**Outdoor pole-mounted vacuum circuit breaker with disconnector, 24 kV**

Rural three-phase overhead lines need a switch on the pole that clears faults by itself, closes again, and then shows the line crew a visible open gap before they climb. We need a vacuum circuit breaker with a built-in disconnector.

There is no supply at the pole. Whatever power the switch uses must come from the line, and the crew must still be able to open and close it with a hook stick when the line is dead. A separate controller, outside this job, needs a current signal from each phase. No wrong order of operations may let the disconnector break load. The switch stands in rain and condensing damp for its whole life.

| Need | Target or limit |
|---|---|
| Line | 24 kV, 630 A, 50 Hz |
| Fault | breaks 20 kA, carries 50 kA peak |
| Impulse withstand | 125 kV |
| Bare live metal to earth, other phases and across the open gap | at least 220 mm of air |
| Creepage to earth | at least 480 mm |
| Life | 10,000 close-open operations |
| Ready for the next closing | within 10 s |
| Pull on the hook stick | at most 300 N |
| Line pull on each terminal | 500 N lengthwise, 250 N crosswise, 300 N down |
| Current signal | 5 A at 600 A |
| Enclosure of the mechanism | IP54 |
| Length x depth | at most 1,250 x 1,250 mm |
| Height above the feet, disconnector in any position | at most 1,050 mm |
| Mass | at most 230 kg |
| Pole bracket (existing) | four M12 bolts at 1,008 x 160 mm |
| Line lugs (existing) | two M10 bolts 30 mm apart, the first 15 mm from the pad's end |
| Volume | 600 a year |

---

## What the line asks of the contacts

Two loads size the machine. At 50 kA peak, the narrow spot where two contacts touch pushes them apart with about 10⁻⁷ × I² × ln(R/a). That is 250 N times 3 to 4, or up to 1 kN. I press each pair together with 2,000 N. The gap is 13 mm, and the spring follows 3 mm further as wipe.

The second load is the line's pull. 500 N on top of a 327 mm post bends its Ø30 glass-fibre core with 500 × 283 / 2,651 = 53 MPa; pultruded glass fibre of grade E23 takes at least 240 MPa (EN 13706).

## Four choices that fix the layout

| Choice | Taken | Rejected | Why it loses |
|---|---|---|---|
| Round the interrupter | cast into epoxy | bottle in an air-filled insulator | only 164 mm of ceramic separates its end caps; 125 kV needs 220 mm in air |
| Closing energy | springs charged by a small motor | solenoid that closes directly | 34 J in 27 ms (16 mm at 0.6 m/s) is 1.3 kW; the supply gives 220 V × 2.3 A = 506 VA, and a dead line gives none |
| Force to three poles | two flat bars and bell cranks | one Ø25 cross shaft | the shaft twists 0.9° by the far pole, 0.6 mm at a 40 mm arm and a fifth of the wipe; the bars give about 0.01 mm |
| Blade hinge | on the breaker's own outlet | on a second post | three more insulators, and more joints in the current path |

The bracket fixes the feet, so the box between them is 948 mm long. A pole's foot is 164 mm square. A pitch of 380 mm brings the outer feet to 12 mm from the box's ends. Neighbouring blade bolts then stand 294 mm apart.

The poles stand on the box. Each lower conductor leaves forward through a ring current transformer and ends in the blade's hinge. The voltage transformer stands behind, connected between two phases at the top terminals. The feeding line must arrive there, or the supply is lost when the breaker opens.

## Storing one closing

Two closing springs pull on cranks of 20 mm throw. Each goes from 570 to 1,000 N, so they store 2 × 785 N × 40 mm = 63 J. Closing has to stretch the opening spring (515 N × 34 mm = 17.5 J) and press three wipes (3 × 1,850 N × 3 mm = 16.7 J). That leaves a factor of 1.8 before friction and inertia.

The springs' torque peaks near 2 × 800 N × 20 mm = 32 N m. The motor's 12 N m through 17:60 teeth gives 42 N m. At 27 rpm, one turn of the wheel takes 7.8 s. By hand, a 165 mm lever and 30:60 teeth need 97 N, about 13 N more for the lever's return spring, and friction, in strokes of 45°.

The cranks rest 12° past dead centre against a half-shaft. When it turns, a cam swings the output lever, and a prop drops behind the lever's roller to hold it. The cam then falls away, so the breaker can trip at once. Three overcurrent coils, fed by the current transformers, trip it without a supply from 30 A, which is 30 × 120 = 3,600 A in the line. Motor or handle can recharge while the contacts are closed, which stores an open-close-open sequence.

## Keeping the order of operations

- While the breaker is closed, a bolt stands beside a sector on the disconnector shaft, so the blades stay fully home or fully open.
- While the blades are under way, a cam on that shaft pushes a rod 8 mm into the box. The rod blocks the closing half-shaft and opens the closing coil's circuit.
- A hook bars a second closing until the drive bars are back at open.

## Current path and insulation

Each blade is two copper channels of about 162 mm², so 630 A runs at 1.9 A/mm² in the full section. Springs press them on silvered tongues.

Ten ribs give the drive rod about 240 + 10 × 26 = 500 mm of creepage. The cavity round it must stay smooth so that its core can be drawn. From conductor to foot that wall is only 519 − 211 = 308 mm, so a rolling rubber diaphragm shuts out the box's damp air.

## Materials and processes at 600 a year

Flat metal parts change with a file, not a die. Moulds and dies are kept for resin and rubber, the copper forgings, and the interrupters' drawn and pressed parts.

| Pieces | Material | Process | What it asks of the shape |
|---|---|---|---|
| Box, cover, handles | stainless 304 | laser, folding, welding | one sheet for top, front and rear; separate rear rim |
| Disconnector frame, shaft levers | S235 | laser or sawn section, welded, galvanised | drain holes, wider bores |
| Bell cranks, drive bars | S355 | laser, reamed in a jig | flat plates in pairs |
| Cam, latch, prop, pawls, gears | 16MnCr5 | cut or turned, case-hardened, bores ground | stock on the seats |
| Linkage pins | 42CrMo4 | turned, hardened, ground | undercut below the head |
| Poles, current transformers, drive rods | epoxy | pressure gelation | drawable cavities, keyed inserts |
| Voltage transformer body | epoxy | vacuum casting | round edges at the windings |
| Envelope, contacts | alumina; copper-chromium | fired; sintered | metallised ends; slots pressed in |
| Terminals, hinge clamps | copper | forged, milled, silvered | 3° draft |
| Sheds, boots, pads | silicone | moulded | partings that strip |

The main bought parts are the gear motor, release coils, switches, needle bearings with roller clutches, oil buffer, heater, breather, glands, control socket and fasteners.

## Order of assembly

1. Braze the interrupters, jacket them in silicone and cast them in. Fit links, rods and contact springs from below.
2. Weld the box, fit its bushes and glands, and bolt on the disconnector frame.
3. Bolt each pole through the box's top together with its two cheeks, then pin in the bell cranks.
4. Build the spring mechanism on the bench and lift it in from below. Add bars, spindles, handles and springs.
5. Fit current transformers, hinges, disconnector shaft, posts and blades, then the voltage transformer.
6. Wire the box, set gap and wipe at the screws below, and close the cover.

## Against the brief

| Target | Verdict |
|---|---|
| 24 kV, 630 A; 20 kA, 50 kA peak; 125 kV | to be tested |
| 220 mm of air | to be tested: 640 − 380 − 25 = 235 mm from the top of the left post to the opening lever, 15 mm of it for tolerances; 240 mm along the drive rods, about 270 mm across the open blade, 294 mm between phases. The lever stands 640 mm from the centre because its long arm rises right beside that post's top; at 574 mm it would leave only 169 mm. To close, the stick's hook goes through the front eye and passes that post too: what it reaches inward beyond 15 mm is missing from the 220 mm, and the lever must then stand as much further out; 1,250 − 1,176 = 74 mm of length are free |
| 480 mm of creepage | met outside (least on the current transformers, from nut to conduit: 304 + 45 + 6 sheds × 30 = about 530 mm) and on the drive rods (about 500 mm); **missed** on the cavity wall, 308 mm, which relies on the diaphragm. Question to the buyer: may a sealed cavity keep 308 mm? If not, a ribbed silicone lining must add 172 mm, bonded in after link and rod, since the epoxy has to stay smooth; its room beside the rod's ribs is to be checked |
| 10,000 operations | to be tested |
| Ready in 10 s | met: 7.8 s at rated motor speed |
| Hook stick 300 N | charging about 110 N plus friction; disconnector estimated at 220 / 1.75 = 126 N greased and 440 / 1.75 = 251 N dry; to be tested. Its lever has arms of 518 mm, for arms of 296 mm would take 440 N once the grease is gone; the blade springs keep their force for the 50 kA peak |
| Disconnector never breaks load | lock bolt and block rod bar the wrong orders; to be tested |
| Line pull | post core 53 MPa at 500 N; combined pull to be tested. The top terminals' copper pads, 40 x 7 mm, have no sum yet; they must be thicker if they yield |
| 5 A at 600 A | 120 turns; accuracy to be tested |
| IP54 | gasketed cover, O-rings on every spindle; to be tested. Lifelong damp isn't shown: heater and breather dry the box, but its blackened steel needs a damp-heat test, and plating if it rusts |
| 1,250 x 1,250 mm | met: 1,176 x 1,158 mm, and about 1,170 mm deep while the opening lever's 518 mm arm swings past level |
| 1,050 mm high | met: about 885 mm closed, over the voltage transformer's leads, and about 915 mm with blades open |
| 230 kg | budget 186 kg; the pieces add up nearer 207 kg; met on either figure, to be weighed |
| Bracket and lugs | met: slots 13 x 19 mm at 1,008 x 160 mm; holes Ø11 at 15 and 45 mm |
| 600 a year | processes chosen for it; not costed |

These trade-offs remain, and the first three stay open:

- The opening lever swings about 285 mm below the feet, outside the left end. The bracket must end inside 640 mm from the centre. Does your existing one? If not, the lever must move out. On the ground the blades must stay home, which keeps the lever 12 mm off the floor.
- The closing torque is estimated at only 1.1 times the need at the tightest angle, so the wipe may never be set above 3 mm. It must be worked out with friction and cold grease; if it falls short, the closing springs must be stronger.
- Most live metal has no guard. Height on the pole protects people. It doesn't protect a climber, for one side of the open gap can stay live: both sides must be dead and earthed before anyone comes within reach. Please confirm that your crew's rules demand this.
- A worn interrupter means a whole new pole.

To the buyer: the breaker can't be released until the points above are settled, until the opening lever's pull and its air to the left post, with the stick's hook in the front eye, are tested, and until you have accepted the cavity's 308 mm or its wall has the full 480 mm. The model that follows doesn't yet have the ribbed silicone lining.

design.py (build123d, millimetres) builds the pieces and their assembly, and ends with product, the parts list, where each made piece names the folder of its shop programs. Its other words: bodies: what moves as one, the first standing still; joins: how the copies of a body hold; joints: a tree, each at 0 in the pose drawn; stops: copies that meet at the end of a range; loops: pins that close a linkage; couples: gears, screws, belts and cables; followers: pushed along until they touch; springs: their two ends; order: each copy with the way it comes from, and how far; show: about six seconds of the product at work; stands: false if it is held, hung or bolted down; mounted: what a wall, door or bench holds; bends: pressed aside as the other moves; yearly: how many are made in a year; spec: the ratings, loads, sizes and flows of such a product; drives: what moves each axis; tools: tool points with their payload; harnesses: wires and cables with their ends, holds and runs, cut to length; fills: oil, gas, sand, potting or vacuum in a vessel, not drawn. Part 1 of 8:

FILE: design.py
"""Outdoor pole-mounted vacuum circuit breaker, 24 kV 630 A, with disconnector, current transformers and voltage transformer.

It stands as in service: blades home, contacts closed, closing springs charged. The poles stand in a row along x,
the disconnector is in front (-y), and the handles and the voltage transformer are behind (+y).
"""

from math import acos, asin, atan2, cos, degrees, dist, hypot, radians, sin, sqrt, tan

from build123d import *


def polar(radius, angle, centre=(0, 0)):
    return (centre[0] + radius * cos(radians(angle)), centre[1] + radius * sin(radians(angle)))


def heading(start, end):
    return degrees(atan2(end[1] - start[1], end[0] - start[0]))


def relative(point, origin):
    return (point[0] - origin[0], point[1] - origin[1])


# ---- Fits and standard parts
RUN = 0.05  # comes off a shaft that turns in a reamed hole
WALL_RUN = 0.1  # comes off a spindle that passes the box's wall
PRESS = 0.03  # goes on a shaft or bush that is pressed in; the hole for a bought dowel is reamed so much under
LOCATE = 0.02  # comes off a housing that is pushed in by hand
CUP_FIT = 0.02  # comes off the bore for a drawn cup, N6
END_PLAY, KEY_PLAY, PIN_TIP, UNDERCUT_R = 0.3, 0.3, 3.5, 0.5
CLEAR = {3: 3.4, 4: 4.5, 5: 5.5, 6: 6.6, 8: 9, 10: 11, 12: 13.5}
HEXAGON = {5: (8, 3.5, 4.7), 6: (10, 4, 5.2), 8: (13, 5.3, 6.8), 10: (16, 6.4, 8.4), 12: (18, 7.5, 10.8)}  # flats, head, nut
CAP_HEAD = {3: (5.5, 2.5), 4: (7, 3), 5: (8.5, 4), 6: (10, 5), 8: (13, 6)}  # head, key
WASHER = {6: (6.4, 12, 1.6), 8: (8.4, 16, 1.6), 10: (10.5, 20, 2), 12: (13, 24, 2.5)}  # bore, outside, thickness
E_CLIP = {10: (8, 16, 1), 12: (9, 18.5, 1.1), 14: (12, 23, 1.3), 16: (12, 23, 1.3)}  # by shaft: groove, outside, thickness
SPRING_WASHER = {5: (5.3, 11, 1.2), 8: (8.4, 18, 2), 10: (10.5, 23, 2.5), 12: (13, 29, 3)}  # DIN 6796, pressed flat
THIN_NUT_H = {10: 5, 12: 6}
SPLIT_PIN, SPLIT_PIN_OUT, SPLIT_PIN_TIP = (3.2, 20), 2, 7  # hole and length; the hole and the pin's end beyond the grip
COARSE, FINE = {3: 0.5, 4: 0.7, 5: 0.8, 6: 1, 8: 1.25, 10: 1.5, 12: 1.75}, 1.5  # pitches
RIVET_D, RIVET_HEAD, RIVET_HOLE = 3, (5.3, 1.8), 3.2
NIPPLE_THREAD, NIPPLE_DEEP = 6, 5.5  # DIN 71412 A
SOLDER_PLAY = 0.1
EYE_WRAP = 210  # degrees, of a tension spring
FORGE_DRAFT, FORGE_STOCK = 3, 1

# ---- Box
LENGTH, BOX_L, BOX_W, BOX_TOP, BOX_BOTTOM, BOX_T = 1056, 948, 230, 209, 20, 3
END_X, WALL_Y = BOX_L / 2, BOX_W / 2
INNER_X, INNER_Y, CEILING = END_X - BOX_T, WALL_Y - BOX_T, BOX_TOP - BOX_T
RIM_W = 22
REAR_SEAM = 42  # the rear wall clears the brake's ram, and its rim is welded on and ground flush
FOOT_W, FOOT_SLOT, FOOT_SLOT_OUT, FOOT_SLOT_PITCH = (LENGTH - BOX_L) / 2, (19, 13), 30, 160
GASKET_T, FOAM_T, RUBBER_T = 2, 3, 2.5  # stops keep each joint's gap; the gaskets are drawn as thick as they are cut
COVER_T, COVER_RING = 2, (9, 6.2)
COVER_L, COVER_W = 938, 218
COVER_SCREWS = [(x, y) for x in range(-440, 441, 176) for y in (-100, 100)] + [(x, y) for x in (-459, 459) for y in (-45, 45)]
WELD_NUT = {6: (11, 5, 8)}  # DIN 929: flats, height, hole
BREATHER_AT, BREATHER_THREAD = (-90, 0), 12  # drains the cover
SIGHT_AT, SIGHT_THREAD = (-260, 34), 40  # in the cover, under the counter's figures
EYES = [(x, y) for y in (-95, 95) for x in (-220, 220)]
BOSS_D, EYE_BOSS, FRAME_BOSS, FRAME_BOSS_FOOT = 20, (19, 12), (23, 15), (38, 6)  # blind, welded inside the box: height and thread
CARRY_W, CARRY_DROP, CARRY_D, CARRY_Z, CARRY_OUT, CARRY_LUG_Y, LUG_T = 150, 72, 8, 196, 10, 52, 5
EARTH_AT, EARTH_BOSS_D, EARTH_BOSS_H = (80, 50), 22, 20  # forward and up, on both ends
DUCT_W, DUCT_OUT, DUCT_BOTTOM, DUCT_TOP, DUCT_T, DUCT_FLOOR_T = 46, 36, 78, 200, 1.5, 5  # on the left end; the control socket points down from it
DUCT_PORT, DUCT_PORT_Z = (28, 34, 40), 160  # its grommet: bore, groove, outside
CARRY_LEAN = degrees(asin((DUCT_OUT + CARRY_D / 2 - CARRY_OUT) / CARRY_DROP))  # the left handle rests on the duct
PLATE_T = 1
NAMEPLATE, NAMEPLATE_AT = (110, 60), (-325, 168)
RATING_PLATE, RATING_PLATE_Z = (130, 62), 75
POSITION_DIAL, POSITION_DIAL_Z = (120, 60), 168
CHARGE_DIAL, CHARGE_DIAL_Z = (112, 32), 104
TAG, TAG_RIVETS = (46, 26), [(-17, 0), (17, 0)]  # on lever and handles: green opens, red closes, yellow charges
GLAND_THREAD, GLAND_NUT_H = 25, 4
SOCKET_D, SOCKET_IN, SOCKET_FLANGE, SOCKET_SCREWS = 23, 14, (30, 44, 3), [(x, y) for x in (-9, 9) for y in (-17, 17)]
SOCKET_OUT, SOCKET_CAP = 21, (30, 20)  # an angled plug, 50 high with a ring of 35, clears the wall and the foot
VT_GLAND_AT, VT_GLAND_THREAD = (-110, 170), 16
STRIP_X, STRIP_Y, STRIP_Z = (-132, 132), -70, 78  # the terminal strips hang under brackets, with their screws toward the open bottom
STRIP, STRIP_HOLES, STRIP_POLES, STRIP_STEP, STRIP_FOOT, STRIP_ENTRY = (116, 20, 17), 100, 12, 10, 9, 6
STRIP_BRACKET_T, STRIP_LEG, STRIP_LEG_SCREW = 3, 18, 12  # the leg and its screws, below the bracket
BRIDGED, BRIDGE, BRIDGE_PRONG = (2, 4, 6, 8), (4, 2), (3, 8)  # the poles of the star point; width and thickness; diameter and length
GUARD_AT, GUARD, GUARD_SCREWS = (-48, 102), (46, 40, 17), [(-16, 12), (16, 12)]  # on the front wall
RELAY_AT, RELAY, RELAY_SCREWS, RELAY_FOOT = (0, 102), (28, 40, 28), [(-18, 0), (18, 0)], 2  # on the front wall
BOND_AT, BOND_H = (52, 85), 12  # earths the transformers' secondaries
RAIL_D, RAIL_L, RAIL_OUT, RAIL_Z = 5, 840, 8, (36, 180)  # the looms are tied to them
RAIL_POST, RAIL_POSTS = (12, 13), [(x, z) for z, middle in zip(RAIL_Z, (140, -140)) for x in (-410, middle, 410)]
END_RAIL_L, END_RAIL_Z, END_RAIL_POST_Y, REAR_POST_X = 170, 100, 78, -380
BUSH_THREAD, BUSH_HEAD, BUSH_SHANK = 20, 7, 8.5
BUSH_HOLE, BUSH_RELIEF = BUSH_THREAD + 1.5, 14.5  # a wall bush finds its place on the spindle before its nut is tightened
SEAL_CORD, SEAL_Z = 2, 3.5

# ---- Poles; heights are above the feet
PITCH = 380
POLES = (-PITCH, 0, PITCH)
POLE_BASE, POLE_TOP = BOX_TOP + GASKET_T, 805
POLE_FOOT, POLE_FOOT_H, POLE_FOOT_R, POLE_FOOT_BLEND = 164, 30, 16, 6
POLE_BOLTS = [(x, y) for y in (-62, 62) for x in (-62, 62)]
POLE_PORT_D = 50
LOWER_CORE_D, UPPER_CORE_D, CAVITY_D = 124, 127, 96
SHED_STEP, SHED_D = 30, (197, 185)
LOWER_SHEDS = [(259 + k * SHED_STEP, SHED_D[k % 2]) for k in range(7)]
UPPER_SHEDS = [(591 + k * SHED_STEP, SHED_D[1 - k % 2]) for k in range(7)]
WAIST_D, WAIST_Z = 134, 468
FIN_Y, FIN_T, FIN_W, FIN_END_W = (8, 30, 52), 8, 148, 138
OUTLET_Z, OUTLET_D, OUTLET_FACE, OUTLET_BLEND = 534, 70, 112, 14
FOOT_INSERT_D, FOOT_INSERT_H, FOOT_INSERT_THREAD = 18, 25, 18  # a pole stands on its inserts
STUD_D, STUD_TOP, STUD_NUT_H, STUD_NUT_FLATS, STUD_NUT_FLANGE = 20, 852, 11, 32, (44, 3)
TERMINAL_Z, TERMINAL_H, TERMINAL_HUB_D = 822, 18, 34
TOP_PAD_W, TOP_PAD_T, TOP_PAD_L, TOP_PAD_ANGLE, TOP_PAD_ROOT = 40, 7, 70, 28, (15, 15)
PAD_HOLE, PAD_HOLES = 11, (15, 45)  # from the pad's end, for a bar end 30; the pads are wider than that bar
TOP_PAD_FACED = 7  # both faces are milled from here outward
EAR_W, EAR_BOLT, EAR_END, SLIT = 22, 23, 33, 2

# ---- Vacuum interrupter and drive rod
GAP, WIPE = 13, 3
BOTTLE_D, BOTTLE_BORE, BOTTLE_BOTTOM, BOTTLE_TOP = 88, 76, 602, 786
END_CAP_H, END_CAP_T, END_CAP_HOLE, END_CAP_R = 10, 1.5, 30, 3
BUFFER_LAYER, BUFFER_LAYER_TOP = 3, BOTTLE_TOP - END_CAP_H + END_CAP_T
CONTACT_Z, CONTACT_D, CONTACT_T, CONTACT_SPIGOT = 704, 56, 8, (16, 3)
STEM_D, STEM_HEAD_D, STEM_HEAD_H, STEM_BOTTOM, STEM_FLATS, STEM_THREAD = 24, 34, 14, 569, 20, 25
SHIELD_D, SHIELD_L, SHIELD_T, SHIELD_HOLE = 70, 96, 1, 46
END_SHIELD_D, END_SHIELD_H, END_SHIELD_HOLE = 66, 16, 50
BELLOWS_D, BELLOWS_BORE = 46, 34
BELLOWS_BOTTOM, BELLOWS_TOP = BOTTLE_BOTTOM + END_CAP_T, CONTACT_Z - CONTACT_T - STEM_HEAD_H - SHIELD_T
GUIDE_FLANGE, GUIDE_L, GUIDE_D, GUIDE_STUDS, GUIDE_RELIEF = 4, 22, 68, [(-27, 0), (27, 0)], (8, 1)
WELD_STUD, WELD_STUD_FOOT = (5, 12), (6.5, 0.8)  # ISO 13918 PT
LINK_W, LINK_T, LINK_BOTTOM, LINK_TOP, LINK_SCREW_Y = 52, 8, 518, 564, -33
LINK_FOIL, LINK_LOOP_Y, LINK_R, LINK_EYE = 0.1, 38, 12, 30
STEM_CLAMP, STEM_CLAMP_H, STEM_CLAMP_R = (75, 32), 18, 5
CONDUCTOR_D, CONDUCTOR_HEAD_D, CONDUCTOR_START, CONDUCTOR_END, CONDUCTOR_THREAD = 24, 30, 24, 305, 45
ROD_BOTTOM, ROD_TOP, ROD_D, ROD_RIB_D, ROD_INSERT_D, ROD_INSERT_DEEP = 262, 502, 32, 64, 22, 28
ROD_RIBS = [(31 + k * 21, ROD_RIB_D) for k in range(10)]  # 500 of creepage down the rod
DIAPHRAGM_Z, DIAPHRAGM_T, DIAPHRAGM_FOLD = 220, 1.6, (22, 44)  # the fold's inner and outer radius
DIAPHRAGM_RIM, DIAPHRAGM_HUB, DIAPHRAGM_CUFF = (99.5, 30), (ROD_D - 0.5, 53.5), (3, 10)  # diameter and top of each cuff; their wall and height
ROD_SOCKET_Z, ROD_SOCKET_THREAD, ROD_FLATS, ROD_STUD_TIP = 252, 24, 19, STEM_BOTTOM + STEM_THREAD - 3
CONTACT_SPRING, CONTACT_SPRING_COILS, CONTACT_SPRING_FREE = (34, 6, 60), 6, 80  # outside, wire, fitted: 2000 N
SEAT_D, SEAT_BOTTOM, SEAT_TOP = 24, 141, 174
SPRING_GUIDE_D, SPRING_GUIDE_BOTTOM, SPRING_GUIDE_TOP = 18, 128, 272
WIPE_SCREW, WIPE_THREAD, WEAR = (10, 25), 20, 3  # the screw is backed out as the contacts wear
SPRING_COLLAR_H, SPRING_COLLAR_FLATS, SPRING_GUIDE_THREAD = 8, 24, 27
SPRING_TOP = SEAT_TOP + CONTACT_SPRING[2]

# ---- Current transformers
CT_D, CT_W, CT_L, CT_NECK_D, CT_SHED_D = 188, 106, 152, 100, (154, 146)
CT_SEAT = OUTLET_FACE + GASKET_T  # the conductor's shoulder
CT_Y = -(CT_SEAT + CT_L / 2)
CT_FACE = CT_Y - CT_L / 2
CT_CORE, CT_WINDING_T = (140, 104, 50), 5  # outside, bore, width
TAIL_END, TAIL_D, TAIL_NECK_D, TAIL_BLEND = 203, 41, 62, 14
TAIL_SHEDS = [(244 + k * 33, 78) for k in range(6)]
CONDUIT_D, CONDUIT_WALL, CONDUIT_R, CONDUIT_Z, CONDUIT_END = 14, 1.5, 30, 140, -106
CONDUIT_CAST_IN = OUTLET_Z - CT_CORE[0] / 2 - CT_WINDING_T - 1 - TAIL_END  # right up to the winding
SEALING_BUSH, SEALING_BUSH_L = (7, CONDUIT_D - 2 * CONDUIT_WALL, 13.5), 6  # bore, seat, rim
CT_SCREEN, CT_TURNS, CT_TAG_D = (28, 25), 120, 4
CT_NUT_D, CT_NUT_H, CT_NUT_NOTCH, CT_NUT_COLLAR = 54, 14, 6, 5
CT_NUT_NOTCHES = [polar(CT_NUT_D / 2, 45 + 90 * k) for k in range(4)]
HINGE_HUB_D, HINGE_HUB_L = 34, 22
HINGE_HUB_Y = CT_FACE - CT_NUT_H - 1

# ---- Disconnector; places are (forward, up), where forward is -y
TILT = 20
BEAM_AT, BEAM_W, BEAM_H, BEAM_R, FRAME_T = (507, 122), 60, 50, 6, 4
BEAM_BOLTS, BEAM_BOSS = [(-170, -BEAM_H / 2), (170, -BEAM_H / 2)], (20, 10)  # earthing bolts: along the beam, under its top
SLING_X, SLING_AT, SLING_HOLE, SLING_R, SLING_T = PITCH / 2, (22, -46), 14, 16, 6  # lugs behind the beam; the hole is placed from its rear top edge
ARM_TOP, ARM_BOTTOM, ARM_KNEE, ARM_BEND, ARM_FLANGE = 199, 65, 326, 4, 42
ARM_X = END_X - (FRAME_T + ARM_FLANGE) / 2  # the middle of a flange
ARM_BOLTS = [(x, z) for x in (-ARM_X, ARM_X) for z in (90, 178)]
SHAFT_AT, SHAFT_D, SHAFT_SWING = (278, 140), 25, 66
SHAFT_PLAY, JOURNAL_PLAY = 0.2, 0.5  # before galvanising; the journals leave room for the frame's warp and the shaft's bow
SHAFT_BOSS_D, SHAFT_BOSS_L, SHAFT_BUSH_D = 38, 25, 28
SHAFT_HUB_D, SHAFT_HUB_L, SHAFT_PIN = 35, 24, (8, 32)
LEVER_X, LEVER_T, LEVER_L, LEVER_W, LEVER_ANGLE = -640, 5, 1036, 50, -12  # so far out, it rises 235 from the left post's top; with the blades home it stays above the feet
LEVER_EYE, LEVER_TAGS = (44, 38), (-142, 142)
LEVER_HUB_D, LEVER_HUB_X, LEVER_HUB_PINS = 32, -(END_X + SHAFT_BOSS_L + END_PLAY), [-555, -525]
SECTOR_R, SECTOR_T, SECTOR_FROM, SECTOR_TO, SECTOR_X = 113, 8, 134, 182, -502
CRANK_L, CRANK_T, CRANK_ANGLE = 140, 6, -54
STOP_PIN_D, STOP_PIN_L, STOP_LEVER_W, STOP_RADIUS, STOP_ANGLE = 12, 25, 30, 50, 155
STOP_HEAD_D, STOP_HEAD_T = 25, 4
DETENT_R, DETENT_TIP, DETENT_BITE, DETENT_WAY, DETENT_PAST = 80, 3, 5, -6, 6  # open, its tip stands so many degrees past the ball
PLUNGER_D, PLUNGER_L, BALL_D, BALL_STROKE, PLUNGER_NUT, DETENT_LUG_W = 24, 48, 15, 5.5, (12, 36), 44
POST_H, POST_CORE_D, POST_TRUNK_D = 327, 30, 46
POST_FITTING_D, POST_FITTING_H, POST_FITTING_FLOOR, POST_SCREW_X, POST_THREAD = 50, 50, 22, 16, 16
POST_SHEDS = [(45 + k * 41.5, (138, 112)[k % 2]) for k in range(7)]
PAD_W, PAD_T, PAD_BACK, PAD_END = 46, 6, 22, 108
TONGUE_T, TONGUE_FROM, TONGUE_TO = 16, -8, 24
TONGUE_LAND, TONGUE_RELIEF = 10, 0.5  # the bars bear on a land at its front end only
BLADE_W, BLADE_T, BLADE_LIP, BLADE_SLOPE = 42, 3, 11, 19
BLADE_HEIGHT, BLADE_REACH = 364, 336  # its axis above the beam; from the hinge to the post's axis
BLADE_BACK, BLADE_ROD, BLADE_STAY, BLADE_BOLT, BLADE_END = 16, 118, 235, 317, 361  # from the hinge
BLADE_SPRING, BLADE_SPRING_COILS, BLADE_SPRING_FREE = (20, 3, 19), 3, 25  # outside, wire, fitted: 300 N
BLADE_BOLT_HOLE = 10.2
BLADE_OUT = TONGUE_T / 2 + BLADE_T
CAP_W, CAP_BACK, CAP_FRONT, CAP_UP, CAP_DOWN, CAP_WALL = 50, 27, 49, 30, 16, 2.5  # about the tip bolt
PUSH_CORE_D, PUSH_TRUNK_D, PUSH_FITTING_D, PUSH_COLLAR_D = 14, 24, 26, 32
PUSH_CORE_FROM, PUSH_CORE_TO, PUSH_SOCKET, PUSH_TOP = 42, 406, 28, 438  # from the crank pin
PUSH_EYE_L, PUSH_THREAD, CLEVIS_END, CLEVIS_SLOT = 90, 22, 13, (CRANK_T + 0.6, PUSH_CORE_FROM - 7)
PUSH_SHEDS = [(64 + k * 33, (70, 50)[k % 2]) for k in range(11)]
LOCK_AT, LOCK_H, LOCK_T, LOCK_TIP_X, LOCK_GUIDE_X = (180, 121), 20, 8, -518, -260  # drawn back, its tip stands 2 off the sector

BLADE_HINGE = polar(-BLADE_REACH, -BLADE_SLOPE, polar(BLADE_HEIGHT, 90 - TILT, BEAM_AT))
BLADE_PIN = polar(BLADE_ROD, -BLADE_SLOPE, BLADE_HINGE)
CRANK_PIN = polar(CRANK_L, CRANK_ANGLE, SHAFT_AT)
PUSH_L, PUSH_ANGLE = dist(CRANK_PIN, BLADE_PIN), heading(CRANK_PIN, BLADE_PIN)

# ---- Voltage transformer
VT_X, VT_Y = -180, 275
BRACKET_W, BRACKET_H, BRACKET_WALL, BRACKET_FROM, BRACKET_TO = 40, 40, 3, -110, 340
BRACKET_BOLT_YS = (45, -85)
VT_PLATE, VT_PLATE_T = (200, 150), 4
VT_BOLTS = [(x, y) for y in (-62, 62) for x in (-85, 85)]
VT_INSERTS = [(x, y) for y in (-28, 28) for x in (-55, 55)]
VT_BASE = BOX_TOP + BRACKET_H + 2 * VT_PLATE_T
VT_L, VT_W, VT_BOTTOM, VT_TOP, VT_SHOULDER, VT_ROUND = 314, 112, 2, 238, 85, 32  # above its base
VT_BOX, VT_BOX_R, VT_BOX_ROOM, VT_BOX_AT, VT_BOX_FACE, VT_BOX_FLOOR = (100, 56), 8, (68, 44), (80, 38), 94, 66  # for the secondary terminals and their fuse
VT_TERMINALS, VT_LID_SCREWS, SMALL_INSERT, VT_OUTLET = [(-27, 14), (27, 14)], [(-42, 0), (42, 0)], (9, 14), (99, -80)
FUSE_CENTRES, FUSE_D, FUSE_L, FUSE_TAG = 38, 8.4, 26, 0.8
VT_FUSED = (VT_TERMINALS[0][0] + FUSE_CENTRES, VT_TERMINALS[0][1])
VT_COIL_Z, VT_BARREL_D, VT_BARREL_L, VT_LID_T = 193, 196, 176, 5
VT_CORE, VT_LIMB, VT_CORE_W = (250, 185), 50, 56
CORE_PAD_T, CORE_BAND = 2, (16, 0.5)
VT_FORMER, VT_SECONDARY, VT_SCREEN, VT_BARRIER, VT_PRIMARY = (82, 132), (90, 120), (91, 120), (139, 132), (171, 100)  # outside, length
VT_FORMER_BORE, VT_PRIMARY_R, VT_LEAD_IN = 79.5, 4, 15
EARTH_STRAP, EARTH_STRAP_AT = (12, 8, 0.5), (48, 23.5)  # each leg, width, thickness
BUSHING_SPLAY, BUSHING_ROOT, BUSHING_L, BUSHING_D, BUSHING_HEAD_D = 22, (50, 218), 335, 46, 58
VT_STEM_D, VT_STEM_START, VT_STUD_L, VT_LEAD_D, VT_LEAD_Z, VT_TURNS = 18, 305, 16, 4, 267, (28200, 310)
VT_TERMINAL_L, SECONDARY_LEAD_D, SECONDARY_LEAD_Y, SECONDARY_JOG, SMALL_THREAD = 27, 2, 43, (80, 80), 9
BUSHING_SHEDS = [(78 + k * 20.5, (80, 110)[k % 2]) for k in range(10)]
BOOT_Z, BOOT_SKIRT_D, BOOT_H, BOOT_WALL, BOOT_SPOUT_D, BOOT_SPOUT_Z, BOOT_SPOUT_L = 292, 116, 100, 3, 58, 66, 96
BOOT_TURN, BOOT_STRETCH, BOOT_RIM, BOOT_TAB = (14, -16), 3, 8, 9
VT_COLLAR = BOOT_Z + BOOT_SPOUT_Z - 4  # the lead's lug lies on it

# ---- Linkage in the box; places are (x, z), and angles count anticlockwise as seen from the front
PIVOT_OFFSET, PIVOT_Z, LEVER_ARM, STRIKER_ARM = 40, 145, 100, 58
HALF_SWING = degrees(asin((GAP + WIPE) / 2 / PIVOT_OFFSET))
SWING, OVERSHOOT = 2 * HALF_SWING, 2.4  # the bars' stop lies 2.5 beyond the cam's highest lift
BAR_PIN = polar(LEVER_ARM, -90 - HALF_SWING)  # from a pivot
BAR_Z, BAR_STROKE = PIVOT_Z + BAR_PIN[1], -2 * BAR_PIN[0]
SEAT_PIN = polar(PIVOT_OFFSET, 180 - HALF_SWING, (PIVOT_OFFSET, PIVOT_Z))
LINK_PIN_D, PIVOT_D, SPINDLE_D = 10, 12, 14
HUB_PIN, CRANK_CROSS_PIN = (4, 22), (5, 40)
LEVER_IN, LEVER_PLATE_T = 12.5, 5
LEVER_OUT = LEVER_IN + LEVER_PLATE_T
HUB_D, HUB_SPIGOT_D = 22, 18
BAR_IN, BAR_T, BAR_H = 18, 4, 25
BAR_OUT = BAR_IN + BAR_T
ROLLER_D, ROLLER_L, ROLLER_SIDE_D, ROLLER_SPACER = 30, 15, 23, (16, 4.8)  # track roller NATV10
SLEEVE_D, SLEEVE_L = 18, 10.3
ANCHOR_AT, ANCHOR_D, ANCHOR_L, COLLAR_D = (-PIVOT_OFFSET, 175), 16, 176, 20
BUFFER_PLATE_X, BUFFER_PLATE_T, BUFFER_PLATE_Z, BUFFER_RIB = -290, 8, (64, 112), (30, 6)
HEATER, HEATER_Y, HEATER_SCREWS, HEATER_FOOT = (62, 30, 18), -68, [(-26, 0), (26, 0)], 3  # keeps the box dry
THERMOSTAT, THERMOSTAT_AT, THERMOSTAT_SCREWS, THERMOSTAT_FOOT = (16, 12), (-330, 95), [(-12, 0), (12, 0)], 2  # on the front wall
GROMMET, GROMMET_Y = (8, 13, 16), 70  # bore, groove, outside
COUNTER, COUNTER_Y, COUNTER_SCREWS = (50, 48, 24), 32, [(24.5, -4), (24.5, 16)]  # on the buffer's rib; the first bell crank pushes it at each opening
COUNTER_ROD_AT, COUNTER_ROD_D, COUNTER_NOSE, COUNTER_STROKE = (LEVER_IN + LEVER_PLATE_T / 2 - COUNTER_Y, 7), 4, 25, 6
BUFFER_D, BUFFER_L, BUFFER_OUT, BUFFER_USED = 20, 79, 22.5, 12  # it brings the bars to rest; their stop lies 0.5 before the end of its stroke
STRIKER = polar(STRIKER_ARM, -90 - HALF_SWING, (POLES[0] + PIVOT_OFFSET, PIVOT_Z))
BUFFER_NOSE = 2 * (POLES[0] + PIVOT_OFFSET) - STRIKER[0] + ROLLER_D / 2 + BUFFER_OUT - BUFFER_USED
POSITION_AT, LOCK_ARM = (-200, 99), 25
FORK_PIN = (POSITION_AT[0] + BAR_PIN[0], BAR_Z)
FORK_ANGLE = heading(POSITION_AT, FORK_PIN)
OPENING_ANCHOR = (-PIVOT_OFFSET, PIVOT_Z)
OPENING_SPRING, OPENING_SPRING_COILS, OPENING_SPRING_FREE, OPENING_EYE = (33, 5), 24, 162, 17.5  # outside, wire: 310 N open and 720 N closed
AUX_SIZE, AUX_Y, AUX_SCREW = 44, (48, 98), 28

# ---- Spring mechanism, but for its handles and pointers
SIDE_IN, SIDE_T = 28, 6
SIDE_OUT = SIDE_IN + SIDE_T
SIDE_OUTLINE = [(80, 58, 6), (364, 58, 6), (364, 162, 10), (434, 162, 10), (434, 201, 10), (26, 201, 10), (26, 162, 10), (58, 162, 10), (80, 135, 10)]
HANGERS, HANGER_THREAD = [(x + PIVOT_OFFSET, ANCHOR_AT[1]) for x in POLES[1:]], 17
TIE_SLOT, PLATE_TIE = (10, 6), (345, 98)
PILLARS, PILLAR_D, TIE_THREAD = [(95, 188), (222, 190), (91, 70), (352, 72)], 16, 12
CAM_AT, CAM_SHAFT_D, CAM_T, CAM_KEY = (205, 130), 20, 16, (6, 14)
JOURNAL_D, CUP_D, CUP_L, CUP_WALL, NEEDLES = CAM_SHAFT_D - 0.01, 26, 26, 1, 26  # HFL2026: its clutch keeps the cam from swinging back
HOUSING_D, HOUSING_L, HOUSING_IN, HOUSING_FLANGE = CUP_D + 10, 28, 16, (58, 6)
HOUSING_SCREWS = [polar(23.5, 90 + 120 * k) for k in range(3)]
CAM_START, CAM_KNEE, CAM_TOP, CAM_DROP = 5, 53, 125, 158  # degrees from the charged place
CAM_QUICK = 0.59  # this share of the lift is done at the knee, before the contacts touch; the springs then press the wipe home even from rest
CAM_OVER, CAM_FALL = 0.9, 0.8  # degrees of the output lever: past the prop, which gets room and time to drop in under load, and slowly back until the prop has taken it
OUTPUT_AT, ROLLER_ARM, ROLLER_LEAD = (134, PIVOT_Z), 55, 37.5
CAM_ROLLER = polar(ROLLER_ARM, ROLLER_LEAD - 90 - HALF_SWING, OUTPUT_AT)
LATCH_ROLLER = (OUTPUT_AT[0] + BAR_PIN[0], BAR_Z)
LATCH_AT, LATCH_T, LATCH_KICK, LATCH_SWING, LATCH_RISE = (215, 72), 10, 2, 8, 0.6
LATCH_STOP, LATCH_STOP_HOLE = (27, 15), 16  # reach and angle of an axle that limits the latch both ways
PROP_L, PROP_T, PROP_BITE, PROP_HEEL, PROP_HORN, PROP_LIFT = 62, 5, 3, 10, (4.5, -22), 16
PROP_ANGLE = heading(LATCH_ROLLER, LATCH_AT) + LATCH_KICK
PROP_AT = polar(ROLLER_D / 2 + PROP_L, PROP_ANGLE, LATCH_ROLLER)
AXLES = (OUTPUT_AT, LATCH_AT, polar(*LATCH_STOP, LATCH_AT))
TRIP_AT, CLOSE_AT, RELEASE, RELEASE_SWING, HALF_SHAFT_GAP, NOTCH_W = (325, 72), (275, 130), 28, 36, 0.5, 14
HALF_SHAFT_CUP, HALF_JOURNAL_D = (20, SPINDLE_D, 12), SPINDLE_D - 0.005  # HK1412, whose needles run on the shaft, h6
CUP_HOUSING_D, CUP_HOUSING_FLANGE = 25, (28, 1.5)
CUP_FACE = SIDE_OUT + CUP_HOUSING_FLANGE[1]
PADDLE_L, PADDLE_W, PADDLE_T, PADDLE_HUB_D, PADDLE_POST = 42, 8, 10, 22, 33
COIL_PADDLE_Y, HAND_PADDLE_Y = 16.5, 85
COIL, COIL_ARM, COIL_STROKE, COIL_NOSE, COIL_PLAY, COIL_SCREWS = (39, 28, 22), 16, 10, 10, 0.5, ((-7, 24), (7, 34))
SERIES_COIL, SERIES_COIL_Y, SERIES_SCREWS = (COIL[0], 18, 32), (50, 69, 88), ((0, 10), (0, 30))  # one for each current transformer
TRIP_ARM_Y, TRIP_ARM_ANGLE, TRIP_BAR, TRIP_BAR_Y = 59.5, RELEASE_SWING / 2 - 90, (6, 50), 42
SHELF_T, SHELF_LEG_W, SHELF_TOP, SHELF_SCREW_Z = 3, 20, 104, (82, 96)
POST_D, POST_L, SHORT_POST_L, PROP_POST_L, STUB_POST_L, RESET_Y, RESET_SPAN = 4, 36, 26, 16, 8, -1, 45
POST_NECK, POST_NECK_W, POST_NECK_AT = 0.7, 2, 3  # for a spring's eye: share of the diameter, width, and from the tip
RESET_SPRING, RESET_SPRING_COILS, RESET_SPRING_FREE = (7, 0.6), 36, 35  # outside, wire: 2 N at rest and 5 N released
LATCH_SPRING, LATCH_SPRING_COILS, LATCH_SPRING_FREE = (8, 1), 20, 34  # outside, wire: 22 N, for prop and closing hook
TRIP_LATCH_SPRING, TRIP_LATCH_SPRING_COILS, TRIP_LATCH_SPRING_FREE = (10, 1.4), 16, 40  # outside, wire: 35 N
POST_NECK_D, LATCH_POST, LATCH_YS = POST_NECK * POST_D, (260, 76), (-11.5, PROP_T / 2 - PROP_POST_L + POST_NECK_AT)
MODULE, BACKLASH, WHEEL_TEETH, MOTOR_TEETH, HAND_TEETH, WHEEL_T, PINION_T = 2, 0.15, 60, 17, 30, 12, 16
GEAR_Y, PINION_Y, BUSH_FLANGE, HAND_BUSH_L = 40.5, 37.3, 3, 10
CLUTCH_D, CLUTCH_BORE, CLUTCH_L, CLUTCH_Y = 32, 25, 30, SIDE_IN - BUSH_FLANGE + HAND_BUSH_L + END_PLAY  # HFL2530
HAND_PINION_T, HAND_HUB_D = 20, 38
RACE_D, RACE_COLLAR, RACE_PIN, RACE_PIN_Y = CLUTCH_BORE - 0.01, (30, 9), (5, 30), 70
MOTOR_WAY, HAND_WAY = 38, 200
MOTOR_AT = polar(MODULE * (WHEEL_TEETH + MOTOR_TEETH) / 2, MOTOR_WAY, CAM_AT)
HAND_AT = polar(MODULE * (WHEEL_TEETH + HAND_TEETH) / 2, HAND_WAY, CAM_AT)
MOTOR_SCREWS, MOTOR_BOSS, MOTOR_KEY = [(-19, 13), (19, 13), (-12, -28)], 6, (5, 12)
PAWL_L, PAWL_T, PAWL_ANGLE, PAWL_LIFT, PAWL_FACES, PAWL_TAIL = 36, 8, -3, 6, (98, 172.5), (22, 250)
PAWL_AT, PAWL_Y = polar(-PAWL_L, PAWL_ANGLE, polar(59.4, 116.2, CAM_AT)), SIDE_OUT + SLEEVE_L + 0.1
PAWL_SPRING_Y = SIDE_IN + POST_L - POST_NECK_AT
SPRING_CRANK_T, THROW, CRANK_PIN_D, CRANK_SEAT_D, CRANK_PIN_L, PAST_CENTRE = 10, 20, 16, 12, 35, 12
REAR_CRANK_Y = GEAR_Y + WHEEL_T + BUSH_FLANGE + 0.5
SPRING_OFFSET = 27  # from a crank's inner face to its spring
HOOK_GROOVE, HOOK_NECK_D, POINTER_SOCKET = 6, 10, (POST_D, 6)
CLOSING_Y = (REAR_CRANK_Y + SPRING_OFFSET, -GEAR_Y - SPRING_OFFSET)
THROW_ANGLE = heading(ANCHOR_AT, CAM_AT) - PAST_CENTRE
THROW_PIN = polar(THROW, THROW_ANGLE, CAM_AT)
CLOSING_SPRING, CLOSING_SPRING_COILS, CLOSING_SPRING_FREE, CLOSING_EYE = (32, 5), 30, 191, 15.5  # outside, wire: each 570 N discharged and 1000 N charged
FINGER_W, FINGER_T, DISC_R, NOTCH_R, NOTCH_WAY = 12, 4, 34, 30, 187  # the rear crank
DRIVER_L, DRIVER_OUT, DRIVER_BOSS, DRIVER_NOSE, DRIVER_LIFT = 29, 34.5, 8, 5, 16  # the drive pawl; its pin lies outside the line of thrust, so that the load holds it in
DRIVER_TAIL, DRIVER_TIP, DRIVER_HORN, DRIVER_HORN_T, DRIVER_PULL_WAY = (14, 191), 3.5, (28, 7), 4, -18
DRIVER_ANGLE, DRIVER_Y = NOTCH_WAY + PAST_CENTRE - 90, GEAR_Y + WHEEL_T + 0.1
DRIVER_AT = polar(-DRIVER_L, DRIVER_ANGLE, polar(DRIVER_OUT, DRIVER_ANGLE + 90, CAM_AT))
LIFTER_AT, LIFTER_D, LIFTER_T, LIFTER_NECK_D, LIFTER_L = polar(70, 238.5, CAM_AT), 32, 6, 14, 26
SWITCH_DISC_R, SWITCH_LIFT, SWITCH_PAD_T = 30, 1.8, 5
SWITCH, SWITCH_HOLES, SWITCH_PLUNGER, SWITCH_FREE = (27.8, 15.9, 10.3), ((-11.1, 5.15), (11.1, -5.15)), 6.3, 10.75  # V3 size
SWITCH_AT = (CAM_AT[0] - SWITCH_PLUNGER, CAM_AT[1] - SWITCH_DISC_R - SWITCH_FREE)
SWITCH_Y = -SIDE_OUT - SWITCH_PAD_T - SWITCH[2] / 2
HANDLE_AT, HANDLE_ARM, HANDLE_SWING = (300, 150), 122, 20
ROCKER_PINS, ROCKER_PIN_D, ROCKER_PIN_L = [(-17, -58), (17, -58)], 8, 26
CHARGE_ARM, CHARGE_ANGLE, CHARGE_SWING, RETURN_ANGLE = 165, 156, 45, 245
RETURN_POST, RETURN_STUD_D, RETURN_POST_D, RETURN_POST_L, RETURN_PADDLE_Y = (20, 65), 8, 7, 26, 80
RETURN_Y = RETURN_PADDLE_Y - PADDLE_T / 2 + RETURN_POST_L - POST_NECK_AT
RETURN_STUD_L = WALL_Y - RETURN_Y + POST_NECK_AT
RETURN_SPRING, RETURN_SPRING_COILS, RETURN_SPRING_FREE = (12, 1.5), 33, 70  # outside, wire: 31 N with its handle at rest
HANDLE_Y, HANDLE_T, HANDLE_W, RING_D, RING_BORE = 144, 4, 28, 74, 56  # a hook passes between the ring and the pointer behind it
HANDLE_STOP_L = HANDLE_Y + HANDLE_T + 1 - INNER_Y
HANDLE_TAGS, CHARGE_TAGS = (-52, 52), (95,)
HANDLE_HUB_D, HANDLE_HUB_L, HANDLE_PIN = 24, HANDLE_Y - WALL_Y - BUSH_HEAD - END_PLAY, (5, 24)
POINTER_Y, POINTER_T, POINTER_L, SPINDLE_FLATS = 122.3, 2, 52, 10
SPINDLE_THREAD, SPINDLE_SHORT = 12, 0.1  # the end stops short, so that its screw clamps the handle
CHARGE_AT, POINTER_FORK_T, POINTER_FORK_W, POINTER_PIN_L = (194, 163), 3, 7, 14
FLAG_AT, FLAG_T, FLAG_HUB_D, FLAG_SWING, FLAG_OVER = (238, 125), 8, 18, 38, 9
FLAG_TAIL_T, FLAG_STEP = 3, (7.5, -75)  # the tail is thinned beyond a step, at this distance and angle from the finger
FLAG_FINGER, FLAG_TAIL, FLAG_TAIL_W, FLAG_PIN_L = (16, 4), (34, -53), 8, 8  # reach and width; reach and angle from the finger
FLAG_ANGLE = heading(FLAG_AT, THROW_PIN) + degrees(asin((FLAG_FINGER[1] + POST_D) / 2 / dist(FLAG_AT, THROW_PIN)))
FLAG_PINS = [polar(FLAG_TAIL[0], FLAG_ANGLE + FLAG_TAIL[1] - back, FLAG_AT) for back in (0, FLAG_SWING)]  # charged, discharged
CHARGE_FORK = [heading(CHARGE_AT, pin) for pin in FLAG_PINS]
FORK_HORN, FLAG_ANCHOR, FLAG_STOP_REACH = (22, 126), (134, 183), 20  # the horn's reach and angle from the fork
FLAG_SPRING, FLAG_SPRING_COILS, FLAG_SPRING_FREE = (8, 0.8), 28, 37  # outside, wire: 8 N discharged and 15 N charged
POINTER_LEAN = (CHARGE_FORK[0] - CHARGE_FORK[1]) / 2
HUB_Y = WALL_Y - BUSH_SHANK - END_PLAY  # the outer face of what is pinned on a spindle inside the rear wall
FLAG_Y = HUB_Y - POINTER_FORK_T - 0.2  # the flag lever's rear face

# ---- Closing block: while the blades are under way, a cam on their shaft pushes a rod under a lever on the closing half-shaft
BLOCK_AT, BLOCK_D, BLOCK_LIFT, BLOCK_RAMP, BLOCK_LAND = (305, 110), SPINDLE_D - WALL_RUN, 8, (1, 12), 8  # a ramp's foot and top, and the land behind it, in degrees of the shaft
BLOCK_NOSE_Y, BLOCK_TIP_Y = -172, -COIL_PADDLE_Y - PADDLE_T / 2 - 1.5  # the centre of its round nose, and its inner end
BLOCK_COLLAR, BLOCK_WAIST, BLOCK_CONE = (22, 4), (-59, -47), 3
BLOCK_SPRING, BLOCK_SPRING_COILS, BLOCK_SPRING_FREE = (20, 1.6, 30), 6, 45  # outside, wire, fitted: 23 N
BLOCK_LEVER_L = 38
BLOCK_ANGLE = heading(CLOSE_AT, BLOCK_AT) + degrees(asin(((BLOCK_D + PADDLE_W) / 2 + HALF_SHAFT_GAP) / dist(CLOSE_AT, BLOCK_AT)))
BLOCK_SWITCH_AT = (BLOCK_AT[0] - SWITCH_PLUNGER, BLOCK_AT[1] - BLOCK_D / 2 - SWITCH_FREE + SWITCH_LIFT)

# ---- Closing hook: it lies over a heel of that lever, until a ramp on the drive bar lifts its tail at the end of the opening stroke
HOOK_AT, HOOK_T, HOOK_W, HOOK_NOSE, HOOK_LIFT = AXLES[2], 4, 10, 12, 6
HOOK_Y, HEEL_L, HEEL_BITE = -COIL_PADDLE_Y - PADDLE_T / 2, 24, 4
HEEL_ANGLE = heading(HOOK_AT, CLOSE_AT) + degrees(asin((HEEL_L - HEEL_BITE / 2) / dist(HOOK_AT, CLOSE_AT))) + 90  # the heel pulls in line with the hook's axle
HOOK_TOE_R, HOOK_POST, HOOK_HUB_D = 5, (231, 111), 16
HOOK_TOE = (300, BAR_Z + BAR_H / 2 + HOOK_TOE_R + 0.5)
RAMP_H, RAMP_L, RAMP_TOP = 6, 14, 6


# ---- Sketches and features that many pieces share
CUT = Mode.SUBTRACT


def outline(points, plane=Plane.XY):
    """A polygon; a third number rounds that corner."""
    with BuildSketch(plane) as sketch:
        Polygon(*[p[:2] for p in points], align=None)
        for radius in sorted({p[2] for p in points if any(p[2:])}):
            corners = [p[:2] for p in points if p[2:] == (radius,)]
            fillet([v for v in sketch.vertices() if any(dist(c, (v.X, v.Y)) < 1e-5 for c in corners)], radius)
    return sketch.sketch


def lobes(circles, plane=Plane.XY):
    """The outline of a lever: tangents round circles (x, y, radius), listed anticlockwise."""
    pairs = list(zip(circles, circles[1:] + circles[:1]))
    normals = [heading(a, b) - degrees(acos((a[2] - b[2]) / dist(a[:2], b[:2]))) for a, b in pairs]
    with BuildSketch(plane) as sketch:
        with BuildLine():
            for k, (a, b) in enumerate(pairs):
                sweep_angle = (normals[k] - normals[k - 1]) % 360
                ThreePointArc(*[polar(a[2], normals[k - 1] + share * sweep_angle, a) for share in (0, 0.5, 1)])
                Line(polar(a[2], normals[k], a), polar(b[2], normals[k], b))
        make_face()
    return sketch.sketch


def folded(points, thickness, radius, plane):
    """The section of a bent strip; the metal lies to the left of the points."""
    ways = [heading(a, b) for a, b in zip(points, points[1:])]
    near, far = [points[0]], [polar(thickness, ways[0] + 90, points[0])]
    for point, before, after in zip(points[1:], ways, ways[1:]):
        turn = (after - before + 180) % 360 - 180
        near.append((*point, radius + thickness * (turn > 0)))
        far.append((*polar(thickness / cos(radians(turn / 2)), before + turn / 2 + 90, point), radius + thickness * (turn < 0)))
    return outline([*near, points[-1], polar(thickness, ways[-1] + 90, points[-1]), *far[::-1]], plane)


def turned(profile, plane=Plane.XZ, mode=Mode.ADD):
    """Revolves (radius, height) points about the plane's upright axis."""
    revolve(outline(profile, plane), Axis(plane.origin, plane.y_dir), mode=mode)


def round_bar(diameter, start, end, at=((0, 0),), plane=Plane.XY, mode=Mode.ADD):
    with BuildSketch(plane.offset(start)) as sketch:
        with Locations(*at):
            Circle(diameter / 2)
    extrude(sketch.sketch, end - start, mode=mode)


def holes(diameter, at=((0, 0),), start=-1000, end=1000, plane=Plane.XY):
    round_bar(diameter, start, end, at, plane, CUT)


def block(length, width, start, end, at=((0, 0),), radius=0, plane=Plane.XY, mode=Mode.ADD):
    with BuildSketch(plane.offset(start)) as sketch:
        with Locations(*at):
            RectangleRounded(length, width, radius) if radius else Rectangle(length, width)
    extrude(sketch.sketch, end - start, mode=mode)


def slots(length, width, at, angle=0, plane=Plane.XY):
    with BuildSketch(plane) as sketch:
        with Locations(*at):
            SlotOverall(length, width, rotation=angle)
    extrude(sketch.sketch, 30, both=True, mode=CUT)


def hexagon(flats, start, end):
    """A hexagon with its corners chamfered at both faces."""
    corner, drop = flats * 0.6, min(flats * 0.06, (end - start) * 0.45)
    with BuildPart() as head:
        with BuildSketch(Plane.XY.offset(start)):
            RegularPolygon(flats / 2, 6, major_radius=False)
        extrude(amount=end - start)
        turned([(0, start), (flats * 0.48, start), (corner, start + drop), (corner, end - drop), (flats * 0.48, end), (0, end)], mode=Mode.INTERSECT)
    add(head.part)


def sheds(trunk, rows, rise, under, rim=3, root=0):
    """Profile points of sheds (height, diameter) on a trunk, from the lowest up; rise and under are the heights of their two cones."""
    points = []
    for height, diameter in rows:
        low, high = height - rim / 2, height + rim / 2
        points += [(trunk / 2, low - under, root), (diameter / 2, low, rim * 0.45), (diameter / 2, high, rim * 0.45), (trunk / 2, high + rise, root)]
    return points


def shaft(diameter, start, end, edge=0.5):
    radius = diameter / 2
    turned([(0, start), (radius - edge, start), (radius, start + edge), (radius, end - edge), (radius - edge, end), (0, end)])


def neck(diameter, start, end, radius=0):
    """Turns a shaft down between two heights."""
    turned([(diameter / 2, start, radius), (40, start), (40, end), (diameter / 2, end, radius)], mode=CUT)


def clip_groove(diameter, face, way):
    groove, _, thickness = E_CLIP[diameter]
    neck(groove, face, face + way * (thickness + 0.05))


def hook_groove(middle):
    neck(HOOK_NECK_D, middle - HOOK_GROOVE / 2, middle + HOOK_GROOVE / 2, HOOK_GROOVE / 4)


def tap_drill(size):
    return round(size - COARSE.get(size, FINE), 1)


def tapped(size, depth, face, way, at=((0, 0),), plane=Plane.XY):
    """Blind threads from a face; the drill goes two pitches further."""
    core, drilled = tap_drill(size) / 2, depth + 2 * COARSE[size]
    section = [(0, 0), (size / 2, 0), (size / 2, depth), (core, depth), (core, drilled), (0, drilled + core / tan(radians(59)))]
    for x, y in at:
        turned([(r, face + way * z) for r, z in section], Plane(plane.location * Pos(x, y) * Rot(90, 0, 0)), CUT)


def thread_end(size, tip):
    """Profile points of a stud's chamfered tip."""
    pitch = COARSE.get(size, FINE)
    return [(size / 2, tip - pitch), (size / 2 - pitch, tip), (0, tip)]

def bent(points, diameter, radius, wall=0, mode=Mode.ADD):
    """Wire or tube along straights between the points, with bends of one radius."""
    with BuildLine(mode=Mode.PRIVATE) as path:
        FilletPolyline(*points, radius=radius)
    with BuildSketch(Plane(points[0], z_dir=Vector(points[1]) - Vector(points[0])), mode=Mode.PRIVATE) as section:
        Circle(diameter / 2)
        if wall:
            Circle(diameter / 2 - wall, mode=CUT)
    sweep(section.sketch, path.line, mode=mode)


def forged(sketch, width, edge=0, mode=Mode.ADD):
    """Drafted both ways from the parting, which is the sketch's plane."""
    with BuildPart(mode=Mode.PRIVATE) as body:
        extrude(sketch, width / 2, both=True, taper=FORGE_DRAFT)
        if edge:
            fillet(body.faces().filter_by(Plane(sketch.face())).edges(), edge)
    add(body.part, mode=mode)


def cross_hole(diameter, height, angle=0, reach=40):
    holes(diameter, start=-reach, end=reach, plane=Plane((0, 0, height), z_dir=(*polar(1, angle), 0)))


def flats(across, start, end):
    block(40, 10, start, end, [(0, side * (across / 2 + 5)) for side in (-1, 1)], mode=CUT)


def spindle_end(face, thickness):
    """Two flats for a handle or pointer, and the thread for its screw."""
    flats(SPINDLE_FLATS, face, face + thickness)
    tapped(6, SPINDLE_THREAD, face + thickness - SPINDLE_SHORT, -1)


def spindle_eye():
    with BuildSketch() as eye:
        Circle(SPINDLE_D / 2 + 0.1)
        Rectangle(2 * SPINDLE_D, SPINDLE_FLATS + 0.1, mode=Mode.INTERSECT)
    extrude(eye.sketch, 10, mode=CUT)


def tag_holes(tags):
    holes(RIVET_HOLE, [(along + x, y) for along in tags for x, y in TAG_RIVETS])


def gear(teeth):
    """Involute spur teeth, 20 degrees, with a tooth on +x."""
    pitch = MODULE * teeth / 2
    base, root, tip = pitch * cos(radians(20)), pitch - 1.25 * MODULE, pitch + MODULE
    involute = lambda r: degrees(tan(acos(base / r)) - acos(base / r))
    half = lambda r: 90 / teeth - degrees(BACKLASH / 2 / pitch) + involute(pitch) - involute(max(r, base))
    radii = [max(base, root) + (tip - max(base, root)) * share for share in (0, 0.1, 0.3, 0.6, 1)]
    with BuildSketch() as tooth:
        with BuildLine():
            for side in (-1, 1):
                Spline(*[polar(r, side * half(r)) for r in radii])
                Line(polar(root - 1, side * half(root)), polar(radii[0], side * half(root)))
            ThreePointArc(*[polar(tip, side * half(tip)) for side in (-1, 0, 1)])
            Line(*[polar(root - 1, side * half(root)) for side in (-1, 1)])
        make_face()
    with BuildSketch() as sketch:
        Circle(root)
        with PolarLocations(0, teeth):
            add(tooth.sketch)
    return sketch.sketch


def tube(outside, bore, length):
    with BuildPart() as piece:
        round_bar(outside, 0, length)
        holes(bore)
    return piece.part


def coil_spring(outside, wire, length):
    return tube(outside, outside - 2 * wire, length)


def eyed_spring(outside, wire, length, eye_d=None):
    """A tension spring with an open eye at each end, drawn as far as the middle of the wire there.

    The last coils of a heavy one are coned down to a small eye, which keeps the bending in it low.
    """
    mean = outside - wire
    loop, start = (eye_d / 2, eye_d + 1) if eye_d else (mean / 2, mean - wire / 2)
    half = [(loop, start), (mean / 2, start + 2 * wire)] if eye_d else [(loop, start)]
    coils = half + [(r, length - z) for r, z in half[::-1]]
    with BuildPart() as piece:
        turned([(r + wire / 2, z) for r, z in coils] + [(r - wire / 2, z) for r, z in coils[::-1]])
        for end, way in ((0, 1), (length, -1)):
            centre, root = end + way * loop, end + way * (start + wire / 2)
            with BuildLine(Plane.XZ, mode=Mode.PRIVATE) as eye:
                Line((loop, root), (loop, centre))
                CenterArc((0, centre), loop, 0, -way * EYE_WRAP)
            with BuildSketch(Plane.XY.offset(root), mode=Mode.PRIVATE) as section:
                with Locations((loop, 0)):
                    Circle(wire / 2 - 0.01)
            sweep(section.sketch, eye.line)
        block(2 * outside, 2 * outside, 0, length, mode=Mode.INTERSECT)
    return piece.part


# ---- Standard parts
def make_hex_bolt(size, length):
    with BuildPart() as piece:
        hexagon(HEXAGON[size][0], 0, HEXAGON[size][1])
        shaft(size, -length, 1)
    return piece.part


def make_cap_screw(size, length):
    head, key = CAP_HEAD[size]
    with BuildPart() as piece:
        round_bar(head, 0, size)
        shaft(size, -length, 1, size / 10)
        with BuildSketch(Plane.XY.offset(size)):
            RegularPolygon(key / 2, 6, major_radius=False)
        extrude(amount=-size / 2, mode=CUT)
    return piece.part


def make_set_screw(size, length):
    with BuildPart() as piece:
        shaft(size, -length, 0, 0.6)
        with BuildSketch():
            RegularPolygon(size / 4, 6, major_radius=False)
        extrude(amount=-size / 2, mode=CUT)
    return piece.part


def make_nut(size, height=None, across=None):
    with BuildPart() as piece:
        hexagon(across or HEXAGON[size][0], 0, height or HEXAGON[size][2])
        holes(size)
    return piece.part


def make_lock_nut(size):
    across, _, height = HEXAGON[size]
    with BuildPart() as piece:
        hexagon(across, 0, height)
        shaft(across - 1, height - 2, height + 3, 1)
        holes(size)
    return piece.part


def make_washer(size, table=WASHER):
    bore, outside, thickness = table[size]
    return tube(outside, bore, thickness)


def make_e_clip(diameter):
    """Open toward +y."""
    groove, outside, thickness = E_CLIP[diameter]
    with BuildPart() as piece:
        round_bar(outside, 0, thickness)
        holes(groove)
        block(0.8 * groove, outside, 0, thickness, [(0, outside / 2)], mode=CUT)
    return piece.part


def make_dowel(diameter, length):
    with BuildPart() as piece:
        shaft(diameter, 0, length, diameter / 12)
    return piece.part


def make_necked_pin(diameter, length):
    with BuildPart() as piece:
        shaft(diameter, 0, length)
        neck(POST_NECK * diameter, *[length - POST_NECK_AT + side * POST_NECK_W / 2 for side in (-1, 1)])
    return piece.part


def make_spring_pin(diameter, length):
    """It lies along x, about its middle."""
    with BuildPart() as piece:
        round_bar(diameter, -length / 2, length / 2, plane=Plane.YZ)
        holes(0.6 * diameter, plane=Plane.YZ)
    return piece.part


def make_split_pin():
    """Half-round wire through a pin whose axis is z; its eye lies toward +x, and its legs are spread."""
    hole, length = SPLIT_PIN
    wire, gap, half = hole / 2 - 0.2, 0.03, PIVOT_D / 2 - 0.7
    with BuildPart() as piece:
        with BuildLine(mode=Mode.PRIVATE) as leg:
            shank = Line((half, gap), (-half, gap))
            bend = JernArc(shank @ 1, (-1, 0), 2 * wire, -60)
            PolarLine(bend @ 1, length - shank.length - bend.length, 120)
            throat = JernArc(shank @ 0, (1, 0), 2 * wire, 45)
            JernArc(throat @ 1, throat % 1, (throat @ 1).Y * sqrt(2), -135)
        with BuildSketch(Plane(leg.wire() @ 0, x_dir=(0, 0, 1), z_dir=leg.wire() % 0), mode=Mode.PRIVATE) as section:
            Circle(wire)
            split(bisect_by=Plane.ZX)
        sweep(section.sketch, leg.wire())
        mirror(about=Plane.XZ)
    return piece.part


def make_rivet(grip):
    """As set, with a round head at each end."""
    rim, rise = RIVET_HEAD[0] / 2, RIVET_HEAD[1]
    with BuildPart() as piece:
        with BuildSketch(Plane.XZ):
            with BuildLine():
                RadiusArc((0, rise), (rim, 0), (rim**2 + rise**2) / (2 * rise))
                Polyline((rim, 0), (RIVET_D / 2, 0), (RIVET_D / 2, -grip / 2), (0, -grip / 2), (0, rise))
            make_face()
        revolve(axis=Axis.Z)
        mirror(about=Plane.XY.offset(-grip / 2))
    return piece.part


def make_grease_nipple():
    shank = NIPPLE_THREAD / 2
    with BuildPart() as piece:
        turned([(0, -NIPPLE_DEEP), (shank - 0.6, -NIPPLE_DEEP), (shank, 0.6 - NIPPLE_DEEP), (shank, 3), (2.5, 4.4), (2.5, 5.8), (3.25, 6.8), (3.25, 8), (1.6, 10.5), (0, 10.5)])
        hexagon(7, 0, 3)
    return piece.part
